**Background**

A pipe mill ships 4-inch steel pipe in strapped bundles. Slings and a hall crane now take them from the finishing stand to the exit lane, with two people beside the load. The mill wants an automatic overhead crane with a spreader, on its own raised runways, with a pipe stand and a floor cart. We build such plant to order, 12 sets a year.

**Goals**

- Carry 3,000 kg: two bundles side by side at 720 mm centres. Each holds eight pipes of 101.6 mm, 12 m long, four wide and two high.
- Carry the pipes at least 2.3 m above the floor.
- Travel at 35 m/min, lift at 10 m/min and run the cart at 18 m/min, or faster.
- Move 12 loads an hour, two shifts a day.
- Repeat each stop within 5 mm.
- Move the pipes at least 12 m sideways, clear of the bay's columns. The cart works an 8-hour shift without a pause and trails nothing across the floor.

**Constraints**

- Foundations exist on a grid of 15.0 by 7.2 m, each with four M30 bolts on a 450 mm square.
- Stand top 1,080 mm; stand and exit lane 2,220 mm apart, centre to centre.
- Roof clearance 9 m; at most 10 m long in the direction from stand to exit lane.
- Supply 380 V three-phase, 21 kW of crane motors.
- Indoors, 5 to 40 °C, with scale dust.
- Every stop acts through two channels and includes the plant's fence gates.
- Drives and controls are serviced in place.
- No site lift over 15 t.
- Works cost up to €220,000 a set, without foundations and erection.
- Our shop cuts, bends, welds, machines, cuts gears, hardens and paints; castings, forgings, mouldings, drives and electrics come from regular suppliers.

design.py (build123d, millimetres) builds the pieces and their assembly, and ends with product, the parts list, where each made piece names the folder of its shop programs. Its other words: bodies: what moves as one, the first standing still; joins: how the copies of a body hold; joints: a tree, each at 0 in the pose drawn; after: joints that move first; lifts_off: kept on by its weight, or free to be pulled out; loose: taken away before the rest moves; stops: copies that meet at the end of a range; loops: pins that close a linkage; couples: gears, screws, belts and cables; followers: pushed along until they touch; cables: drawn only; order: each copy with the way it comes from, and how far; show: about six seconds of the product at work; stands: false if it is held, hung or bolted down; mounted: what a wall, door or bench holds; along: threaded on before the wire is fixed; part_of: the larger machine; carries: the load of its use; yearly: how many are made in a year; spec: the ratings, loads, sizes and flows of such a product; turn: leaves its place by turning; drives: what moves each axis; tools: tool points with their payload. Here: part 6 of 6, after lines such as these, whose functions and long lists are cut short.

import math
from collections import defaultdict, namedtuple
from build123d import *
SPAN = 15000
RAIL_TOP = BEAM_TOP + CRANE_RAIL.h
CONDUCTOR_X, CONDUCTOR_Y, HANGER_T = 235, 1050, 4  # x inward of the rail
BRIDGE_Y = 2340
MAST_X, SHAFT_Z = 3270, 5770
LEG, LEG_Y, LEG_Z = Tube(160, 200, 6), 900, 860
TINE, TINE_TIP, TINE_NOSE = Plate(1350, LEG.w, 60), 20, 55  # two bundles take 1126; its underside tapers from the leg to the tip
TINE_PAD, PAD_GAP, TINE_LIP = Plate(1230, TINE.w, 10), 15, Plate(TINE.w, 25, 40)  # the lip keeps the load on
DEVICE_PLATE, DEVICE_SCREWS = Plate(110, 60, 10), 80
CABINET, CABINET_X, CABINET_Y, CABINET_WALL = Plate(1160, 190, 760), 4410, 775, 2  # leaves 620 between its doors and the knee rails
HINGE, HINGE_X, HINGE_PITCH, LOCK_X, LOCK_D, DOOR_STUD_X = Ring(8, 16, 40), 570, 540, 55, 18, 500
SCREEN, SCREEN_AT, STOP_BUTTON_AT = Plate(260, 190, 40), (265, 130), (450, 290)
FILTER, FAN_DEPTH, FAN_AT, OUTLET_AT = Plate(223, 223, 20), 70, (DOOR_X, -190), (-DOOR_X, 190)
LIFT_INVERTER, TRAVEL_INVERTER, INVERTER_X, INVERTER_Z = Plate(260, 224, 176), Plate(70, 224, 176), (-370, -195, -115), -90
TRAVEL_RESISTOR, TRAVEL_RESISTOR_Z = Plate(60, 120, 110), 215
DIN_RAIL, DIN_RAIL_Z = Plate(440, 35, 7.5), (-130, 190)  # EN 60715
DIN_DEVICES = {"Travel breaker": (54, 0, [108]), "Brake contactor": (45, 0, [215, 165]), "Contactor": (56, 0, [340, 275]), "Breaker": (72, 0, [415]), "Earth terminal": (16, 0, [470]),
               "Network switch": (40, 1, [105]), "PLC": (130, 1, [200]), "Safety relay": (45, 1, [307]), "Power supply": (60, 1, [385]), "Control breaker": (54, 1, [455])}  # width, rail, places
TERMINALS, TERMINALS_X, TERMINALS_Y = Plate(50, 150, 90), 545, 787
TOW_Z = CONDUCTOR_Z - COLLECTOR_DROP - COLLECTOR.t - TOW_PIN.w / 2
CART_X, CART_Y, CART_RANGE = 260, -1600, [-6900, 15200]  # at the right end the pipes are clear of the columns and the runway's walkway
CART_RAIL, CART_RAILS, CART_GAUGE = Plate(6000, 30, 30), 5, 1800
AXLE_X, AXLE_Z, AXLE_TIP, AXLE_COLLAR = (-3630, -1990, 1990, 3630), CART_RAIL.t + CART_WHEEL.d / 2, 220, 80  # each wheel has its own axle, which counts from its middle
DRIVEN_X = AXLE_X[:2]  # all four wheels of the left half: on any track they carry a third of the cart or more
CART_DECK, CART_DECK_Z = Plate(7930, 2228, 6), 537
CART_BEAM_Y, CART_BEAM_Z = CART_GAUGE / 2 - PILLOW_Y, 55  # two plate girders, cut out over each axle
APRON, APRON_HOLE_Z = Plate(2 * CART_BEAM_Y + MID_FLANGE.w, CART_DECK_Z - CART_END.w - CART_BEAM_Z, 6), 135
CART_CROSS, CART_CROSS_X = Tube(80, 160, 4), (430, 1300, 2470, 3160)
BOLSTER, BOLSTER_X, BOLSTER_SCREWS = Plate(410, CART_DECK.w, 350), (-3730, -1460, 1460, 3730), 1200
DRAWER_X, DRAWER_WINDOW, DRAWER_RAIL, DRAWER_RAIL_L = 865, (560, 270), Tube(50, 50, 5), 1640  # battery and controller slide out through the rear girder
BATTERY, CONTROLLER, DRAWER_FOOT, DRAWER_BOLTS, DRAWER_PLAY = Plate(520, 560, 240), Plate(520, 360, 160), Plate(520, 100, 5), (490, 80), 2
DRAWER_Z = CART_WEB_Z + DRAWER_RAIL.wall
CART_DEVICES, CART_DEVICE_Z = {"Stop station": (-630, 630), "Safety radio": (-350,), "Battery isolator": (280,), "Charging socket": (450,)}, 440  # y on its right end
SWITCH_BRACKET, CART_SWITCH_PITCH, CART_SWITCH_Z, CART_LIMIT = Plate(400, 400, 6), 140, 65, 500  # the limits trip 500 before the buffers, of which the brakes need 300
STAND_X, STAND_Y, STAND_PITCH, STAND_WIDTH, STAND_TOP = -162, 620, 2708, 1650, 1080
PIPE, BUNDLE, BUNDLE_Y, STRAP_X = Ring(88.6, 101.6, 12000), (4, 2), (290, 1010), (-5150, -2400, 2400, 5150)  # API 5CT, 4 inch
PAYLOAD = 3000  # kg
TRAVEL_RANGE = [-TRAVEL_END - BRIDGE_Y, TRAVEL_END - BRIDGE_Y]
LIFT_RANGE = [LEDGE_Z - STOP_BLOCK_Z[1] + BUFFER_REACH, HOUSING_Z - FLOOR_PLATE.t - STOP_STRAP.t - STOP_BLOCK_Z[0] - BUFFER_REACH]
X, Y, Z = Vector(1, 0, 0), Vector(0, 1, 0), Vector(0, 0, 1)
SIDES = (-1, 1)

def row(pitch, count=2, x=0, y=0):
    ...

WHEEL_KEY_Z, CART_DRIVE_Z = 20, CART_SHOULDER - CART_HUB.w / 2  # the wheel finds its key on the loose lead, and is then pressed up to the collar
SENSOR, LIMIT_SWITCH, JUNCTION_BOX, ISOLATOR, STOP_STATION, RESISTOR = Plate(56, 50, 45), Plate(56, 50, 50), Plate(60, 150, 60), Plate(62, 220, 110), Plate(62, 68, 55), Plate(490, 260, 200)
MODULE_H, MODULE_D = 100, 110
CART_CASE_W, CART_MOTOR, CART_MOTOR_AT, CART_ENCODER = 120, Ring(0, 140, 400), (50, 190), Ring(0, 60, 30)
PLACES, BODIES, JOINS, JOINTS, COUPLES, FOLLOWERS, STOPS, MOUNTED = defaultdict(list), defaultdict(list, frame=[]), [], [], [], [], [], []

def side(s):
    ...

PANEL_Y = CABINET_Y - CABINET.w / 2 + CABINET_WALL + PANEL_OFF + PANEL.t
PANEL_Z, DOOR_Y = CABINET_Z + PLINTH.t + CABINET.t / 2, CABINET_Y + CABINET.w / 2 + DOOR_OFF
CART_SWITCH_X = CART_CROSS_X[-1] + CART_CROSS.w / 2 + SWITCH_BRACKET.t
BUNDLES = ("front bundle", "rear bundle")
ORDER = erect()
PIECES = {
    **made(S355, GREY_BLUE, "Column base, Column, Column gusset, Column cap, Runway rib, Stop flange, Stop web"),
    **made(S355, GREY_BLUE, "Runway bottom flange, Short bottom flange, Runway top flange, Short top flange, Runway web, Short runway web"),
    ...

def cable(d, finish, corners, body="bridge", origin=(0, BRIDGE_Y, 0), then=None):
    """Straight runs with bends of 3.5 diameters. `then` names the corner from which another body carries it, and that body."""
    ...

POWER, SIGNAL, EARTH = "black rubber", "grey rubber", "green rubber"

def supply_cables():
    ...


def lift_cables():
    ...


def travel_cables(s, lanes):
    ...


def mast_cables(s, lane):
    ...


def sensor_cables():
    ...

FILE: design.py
# From, to, diameter, distance from the panels, and the height at which it runs across
WIRING = [
    # 380 V
    ("Breaker-1", "Terminal strip-2", 10, 30, -360), ("Breaker-1", "Contactor-1", 9, 15, 100), ("Contactor-1", "Contactor-2", 9, 45, -230), ("Contactor-2", "Lift inverter-1", 9, 50, 100),
    ("Contactor-2", "Travel breaker-1", 7, 80, -40), ("Travel breaker-1", "Travel inverter-1", 7, 85, -240), ("Travel breaker-1", "Travel inverter-2", 7, 60, -240),
    ("Breaker-1", "Control breaker-1", 5, 75, 100), ("Control breaker-1", "Power supply-1", 5, 80, 290), ("Earth terminal-1", "Terminal strip-2", 8, 50, -315),
    # motors, and the lift's braking resistor
    ("Lift inverter-1", "Terminal strip-1", 10, 115, -250), ("Travel inverter-1", "Terminal strip-1", 7, 115, -315), ("Travel inverter-2", "Terminal strip-2", 7, 100, -230),
    ("Lift inverter-1", "Terminal strip-2", 7, 100, -300),
    # brakes: each inverter's output, through both brake contactors
    ("Lift inverter-1", "Brake contactor-2", 4, 85, -300), ("Travel inverter-1", "Brake contactor-2", 4, 50, -220), ("Travel inverter-2", "Brake contactor-2", 4, 70, -330),
    ("Brake contactor-2", "Brake contactor-1", 4, 40, -30), ("Brake contactor-1", "Terminal strip-1", 4, 75, -345), ("Brake contactor-1", "Terminal strip-2", 4, 60, -360),
    # stop circuit: limits, pilot cores and radio in; four coils and safe torque off out
    ("Safety relay-1", "Terminal strip-1", 4, 40, 300), ("Safety relay-1", "Terminal strip-2", 4, 35, 330), ("Safety relay-1", "Contactor-1", 4, 55, -50),
    ("Safety relay-1", "Contactor-2", 4, 10, 100), ("Safety relay-1", "Brake contactor-1", 4, 65, -50), ("Safety relay-1", "Brake contactor-2", 4, 20, 90),
    ("Safety relay-1", "Lift inverter-1", 4, 70, 60), ("Safety relay-1", "Travel inverter-1", 4, 60, 100), ("Safety relay-1", "Travel inverter-2", 4, 25, 50),
    # 24 V, inputs and network
    ("Power supply-1", "Safety relay-1", 4, 55, 360), ("Power supply-1", "PLC-1", 4, 65, 270), ("PLC-1", "Network switch-1", 4, 85, 320), ("PLC-1", "Safety relay-1", 4, 10, 270),
    ("PLC-1", "Terminal strip-1", 4, 70, 360), ("PLC-1", "Terminal strip-2", 4, 50, 350), ("Network switch-1", "Lift inverter-1", 4, 40, 110),
    ("Network switch-1", "Travel inverter-1", 4, 75, 60), ("Network switch-1", "Travel inverter-2", 4, 80, 70)]


def cabinet_wires():
    """x and z count from the middle of the cabinet, y from the panels' face."""
    origin, strip_z = Vector(CABINET_X, BRIDGE_Y + PANEL_Y, PANEL_Z), CABINET_WALL + TERMINALS.t - CABINET.t / 2

    def wire(d, corners, earth=False, then=None):
        return cable(d, EARTH if earth else POWER if d > 4 else SIGNAL, corners, origin=origin, then=then)

    def lead(name, y, level):
        """From a device's nearest terminal to the run across."""
        piece, _, k = name.rpartition("-")
        x, _, z = PLACES[piece][int(k) - 1].position - origin
        if piece == "Terminal strip":
            return [(x, y, strip_z), (x, y, level)] if level > strip_z else [(x - math.copysign(TERMINALS.l / 2, x), y, level)]
        return [(x, y, z + math.copysign(MODULE_H if piece in DIN_DEVICES else LIFT_INVERTER.w, level - z) / 2), (x, y, level)]

    wires = [wire(d, lead(a, y, level) + lead(b, y, level)[::-1], "Earth" in a) for a, b, d, y, level in WIRING]
    wires += [wire(6, [(x, 100, INVERTER_Z + TRAVEL_INVERTER.w / 2), (x, 100, TRAVEL_RESISTOR_Z - TRAVEL_RESISTOR.w / 2)]) for x in INVERTER_X[1:]]
    inside, behind, loop = DOOR_Y - PANEL_Y - 10, MODULE_D + 25, 0
    for s in SIDES:
        corners = [(TERMINALS_X, 150, strip_z), (TERMINALS_X, 150, -250), (512, 150, -220), (512, inside, -120), (DOOR_STUD_X, inside, -40), (DOOR_STUD_X, inside, -5)]
        wires.append(wire(5, [(s * x, y, z) for x, y, z in corners], True, (4, f"{side(s)} cabinet door")))
    for k, (name, (place, z), width) in enumerate((("Power supply", FAN_AT, FILTER.l), ("PLC", SCREEN_AT, SCREEN.l), ("Safety relay", STOP_BUTTON_AT, 22))):
        x, high, edge = DIN_DEVICES[name][2][0], DIN_RAIL_Z[1] + 12 * (k - 1), DOOR_STUD_X - 30 + 8 * k
        corners = [(x, MODULE_D + 2, high), (x, behind, high), (edge, behind, high), (edge, behind, loop), (edge, inside, loop), (edge, inside, z), (place + width / 2, inside, z)]
        wires.append(wire(4, corners, then=(5, "right cabinet door")))  # hangs in a loop at the hinge
    return wires


def cart_cables():
    """They rise from the controller, run under the cross beams, and pass the right apron to the devices on the end plate."""
    z, lid, pole = CART_DECK_Z - CART_CROSS.h - 15, DRAWER_Z + CONTROLLER.t, DRAWER_X + BATTERY.l / 2
    face, foot = CART_DECK.l / 2 + DEVICE_PLATE.t + 40, CART_DEVICE_Z - STOP_STATION.w / 2
    case, axis = CART_GAUGE / 2 + CART_DRIVE_Z, AXLE_Z + CART_MOTOR_AT[0]
    (front, rear), (radio,), (isolator,), (socket,) = CART_DEVICES.values()
    plugs = iter(row(32, 15, -DRAWER_X, CART_BEAM_Y - CONTROLLER.w + 20))

    def to_end(y, height):
        return [(face - 600, y, height), (face - 250, y, APRON_HOLE_Z), (face, y, APRON_HOLE_Z), (face, y, foot)]

    def from_controller(lane, height=z):
        x, y = next(plugs)
        return [(x, y, lid), (x, y, height), (x, lane, height)]

    leads = [(d, POWER, [(pole, y, z - 80), *to_end(y, z - 80)]) for d, y in ((18, isolator - 11), (14, socket))]
    motor, encoder = (12, POWER, case - 90, CART_MOTOR.d), (8, SIGNAL, case - CART_MOTOR.w - CART_ENCODER.w / 2, CART_ENCODER.d)
    for e, (d, finish, y, size) in ((1, motor), (1, encoder), (-1, encoder), (-1, motor)):
        for axle, n in zip(DRIVEN_X, SIDES):
            x, lane = axle + e * CART_MOTOR_AT[1], e * y - n * (d / 2 + 2)
            leads.append((d, finish, from_controller(lane) + [(x, lane, z), (x, lane, axis + size / 2)]))
    leads += [(8, SIGNAL, from_controller(y) + to_end(y, z)) for y in (front, radio)]
    for y, _ in row(CART_SWITCH_PITCH, 3):
        x, lane = CART_SWITCH_X + LIMIT_SWITCH.t / 2 - y / 12, SWITCH_BRACKET.l / 2 + 30 - y / 12
        leads.append((6, SIGNAL, from_controller(lane) + [(x, lane, z), (x, y, z), (x, y, CART_SWITCH_Z + LIMIT_SWITCH.w / 2)]))
    leads += [(d, finish, from_controller(y) + to_end(y, z)) for d, finish, y in ((18, POWER, isolator + 11), (8, SIGNAL, rear))]
    return [cable(*lead, "cart", (CART_X, CART_Y, 0)) for lead in leads]


# Supply rails
#   380 V, three phases and earth, 63 A (4 x 16 mm2): from the fused isolator on the right rear column, where the plant's lead ends, by four poles of the conductor rail to the
#     collector, the lockable isolator beside the cabinet (right lane 5), the breaker and two contactors in series; on to the lift inverter, and through the travel breaker,
#     25 A, to both travel inverters; their DC links are separate
#   earth: one block each on column and girder, a terminal on the panel, a stud on each door, and a core in each motor cable
#   24 V, 10 A: power supply behind the control breaker, 4 A, for PLC, safety relay, radio, network switch, screen, filter fan, encoders and sensors
#   48 V, 100 A: the cart's battery, through its fuse and the battery isolator to the cart controller (2 x 25 mm2)
# Loads, and the tray lane of their cables
#   lift motor, 34 A, peak 51 A, and its brake: lift inverter, left lane 1 (4 x 10 + 2 x 1.5 mm2); its encoder, left lane 2
#   travel motors, 6.8 A, peak 10 A, and their brakes: one inverter each, left lane 4 and right lane 0 (4 x 2.5 + 2 x 1 mm2); encoders, left 5 and right 2
#   braking resistors: the lift inverter's on the web, right lane 6; each travel inverter has its own in the cabinet
#   height laser, upper and lower limit switch and load pin of each mast: its junction box, left lanes 0 and 3; the pipe laser loops through the right load pin
#   travel limit switch, travel laser and slow-down switch: left lanes 6 and 7, right lane 3; lasers and load pins go to the PLC, switches to the safety relay
#   four cart motors, 11 A each, peak 22 A, their brakes and encoders, and the cart's station switch and two limit switches: cart controller; the PLC lowers over the cart only
#     while it stands on the station flag, and lets it run only with the forks clear
# Stop circuit, two channels
#   in: the operator station's button, by four cores of the pilot cable (7 x 1.5 mm2, right lane 4) and four pilot poles; two more carry its start, reset and jog to the PLC;
#     the switches of the fence's gates, in series with that button on both channels, so that nothing moves until the gates are shut and the circuit is reset;
#     the button in the cabinet's door; the cart's two buttons, by the safety radio; the limit switches; and the speed monitor, if the bridge isn't slowing on a long flag
#   out: safe torque off of all three inverters, both main contactors, and both brake contactors, which lie in series in every brake's lead; by the safety radio, which
#     also trips when its signal is lost, the cart controller's two contactors
CABLES = [*supply_cables(), *lift_cables(), *travel_cables(-1, (4, 5)), *travel_cables(1, (0, 2)), *mast_cables(-1, 3), *mast_cables(1, 0), *sensor_cables(), *cabinet_wires(), *cart_cables()]

# One cycle: the forks run under both bundles, lift them, set them on the cart and draw back, and the cart takes them out of the bay.
LEG_GAP, DRAW_BACK, HOIST = 50, 1380, 1100
PICK = round(BUNDLE_Y[1] + BUNDLE[0] * PIPE.d / 2) + LEG_GAP + LEG.h / 2 - LEG_Y - BRIDGE_Y
CARRY = sum(BUNDLE_Y) / 2 - CART_Y
TAKE_UP, SET_DOWN = [z - LEG_Z - TINE.t - TINE_PAD.t for z in (STAND_TOP, CART_DECK_Z + CART_DECK.t + BOLSTER.t)]
SHIFT, FAR = Vector(0, -CARRY, SET_DOWN - TAKE_UP + 4), 50
ACROSS, CARRIED = math.degrees(1 / FAR), HOIST - TAKE_UP + 4


def load(move, value):
    return {f"{name}.{move}": value for name in BUNDLES}


CYCLE = [({"travel": PICK}, 1.1), ({"lift": TAKE_UP}, 0.3), ({"lift": HOIST, **load("slide", CARRIED)}, 0.8),
         ({"travel": PICK - CARRY, "lift": HOIST + SET_DOWN - TAKE_UP, **load("turn", ACROSS)}, 1.2), ({"lift": SET_DOWN, **load("slide", 0)}, 0.8),
         ({"lift": SET_DOWN - TINE_LIP.t}, 0.2), ({"travel": PICK - CARRY + DRAW_BACK}, 0.7), ({"lift": HOIST}, 0.7), ({"travel": 0, "cart": CART_RANGE[1] - CART_LIMIT}, 2.2), ({"lift": 0}, 0.6)]
TOW_POINT = [SPAN / 2 - CONDUCTOR_X, BRIDGE_Y + CONDUCTOR_Y, TOW_Z]

product = {
    "name": "Automatic steel-pipe transfer crane",
    "yearly": 12,
    "pieces": PIECES,
    "bodies": dict(BODIES),
    "joins": JOINS,  # all screws are grade 8.8 or better and, but for the electric parts', set with threadlocker, which isn't listed
    "joints": [
        # the forks clear stand, pipes and cart once they are raised; the controller interlocks this
        {"name": "travel", "type": "slide", "on": "frame", "moves": "bridge", "at": [-SPAN / 2, BRIDGE_Y, RAIL_TOP], "axis": [0, 1, 0], "range": TRAVEL_RANGE, "after": {"lift": 1400}},
        {"name": "lift", "type": "slide", "on": "bridge", "moves": "spreader", "at": [-MAST_X, BRIDGE_Y, SHAFT_Z], "axis": [0, 0, 1], "range": LIFT_RANGE},
        {"name": "cart", "type": "slide", "on": "frame", "moves": "cart", "at": [CART_X, CART_Y, CART_RAIL.t], "axis": [1, 0, 0], "range": CART_RANGE, "lifts_off": True},
        {"name": "collector", "type": "slide", "on": "frame", "moves": "collector", "at": TOW_POINT, "axis": [0, 1, 0]},
        *[{"name": name, "type": "turn-slide", "on": "cart", "moves": name, "at": list(Vector(0, y, STAND_TOP) + SHIFT / 2 + X.cross(SHIFT) * FAR), "axis": [0, 0, 1], "about": [1, 0, 0],
           "range": {"slide": [0, CARRIED], "turn": [0, ACROSS]}, "loose": True} for name, y in zip(BUNDLES, BUNDLE_Y)],
        *JOINTS],
    "stops": STOPS,
    "loops": [{"between": ["bridge", "collector"], "type": "slot", "at": TOW_POINT, "axis": [0, 0, 1], "along": [1, 0, 0]}],
    "followers": FOLLOWERS,
    "couples": COUPLES,
    "drives": [  # ratings
        # two synchronised gearmotors, each 20 N m x 17 at 91% on a radius of 75; the left one is named for both
        {"joint": "travel", "by": ["Travel stator-1", "Travel rotor-1"], "rated": 8200, "peak": 12300, "speed": 660, "brake": True},
        # 196 N m x 34.4 at 88% on a radius of 90
        {"joint": "lift", "by": ["Lift stator-1", "Lift rotor-1"], "rated": 66000, "peak": 99000, "speed": 200, "brake": True},
        # four gearmotors, each 2.5 N m x 59 at 80% on a radius of 125; the first is named for all
        {"joint": "cart", "by": ["Cart gearmotor-1", "Cart output-1"], "rated": 3700, "peak": 7400, "speed": 333, "brake": True}],
    "tools": [{"on": "Tine pad-3", "at": [0, BRIDGE_Y + 185, LEG_Z + TINE.t + TINE_PAD.t], "payload_kg": PAYLOAD}],
    "cables": CABLES,
    "order": ORDER,
    "show": [{"move": move, "seconds": seconds} for move, seconds in CYCLE],
    "stands": False,
    "mounted": MOUNTED,
    "part_of": "pipe mill floor",  # a whole machine, on the plant's foundation and inside its fence
    "carries": [{"on": [f"Tine pad-{k}" for k in range(1, 6)], "newtons": 10 * PAYLOAD}, {"on": [f"Bolster-{k}" for k in range(1, 5)], "newtons": 40 * PAYLOAD}],
    "spec": {"grams": 22400000, "volts": 380, "watts": 21000},
}
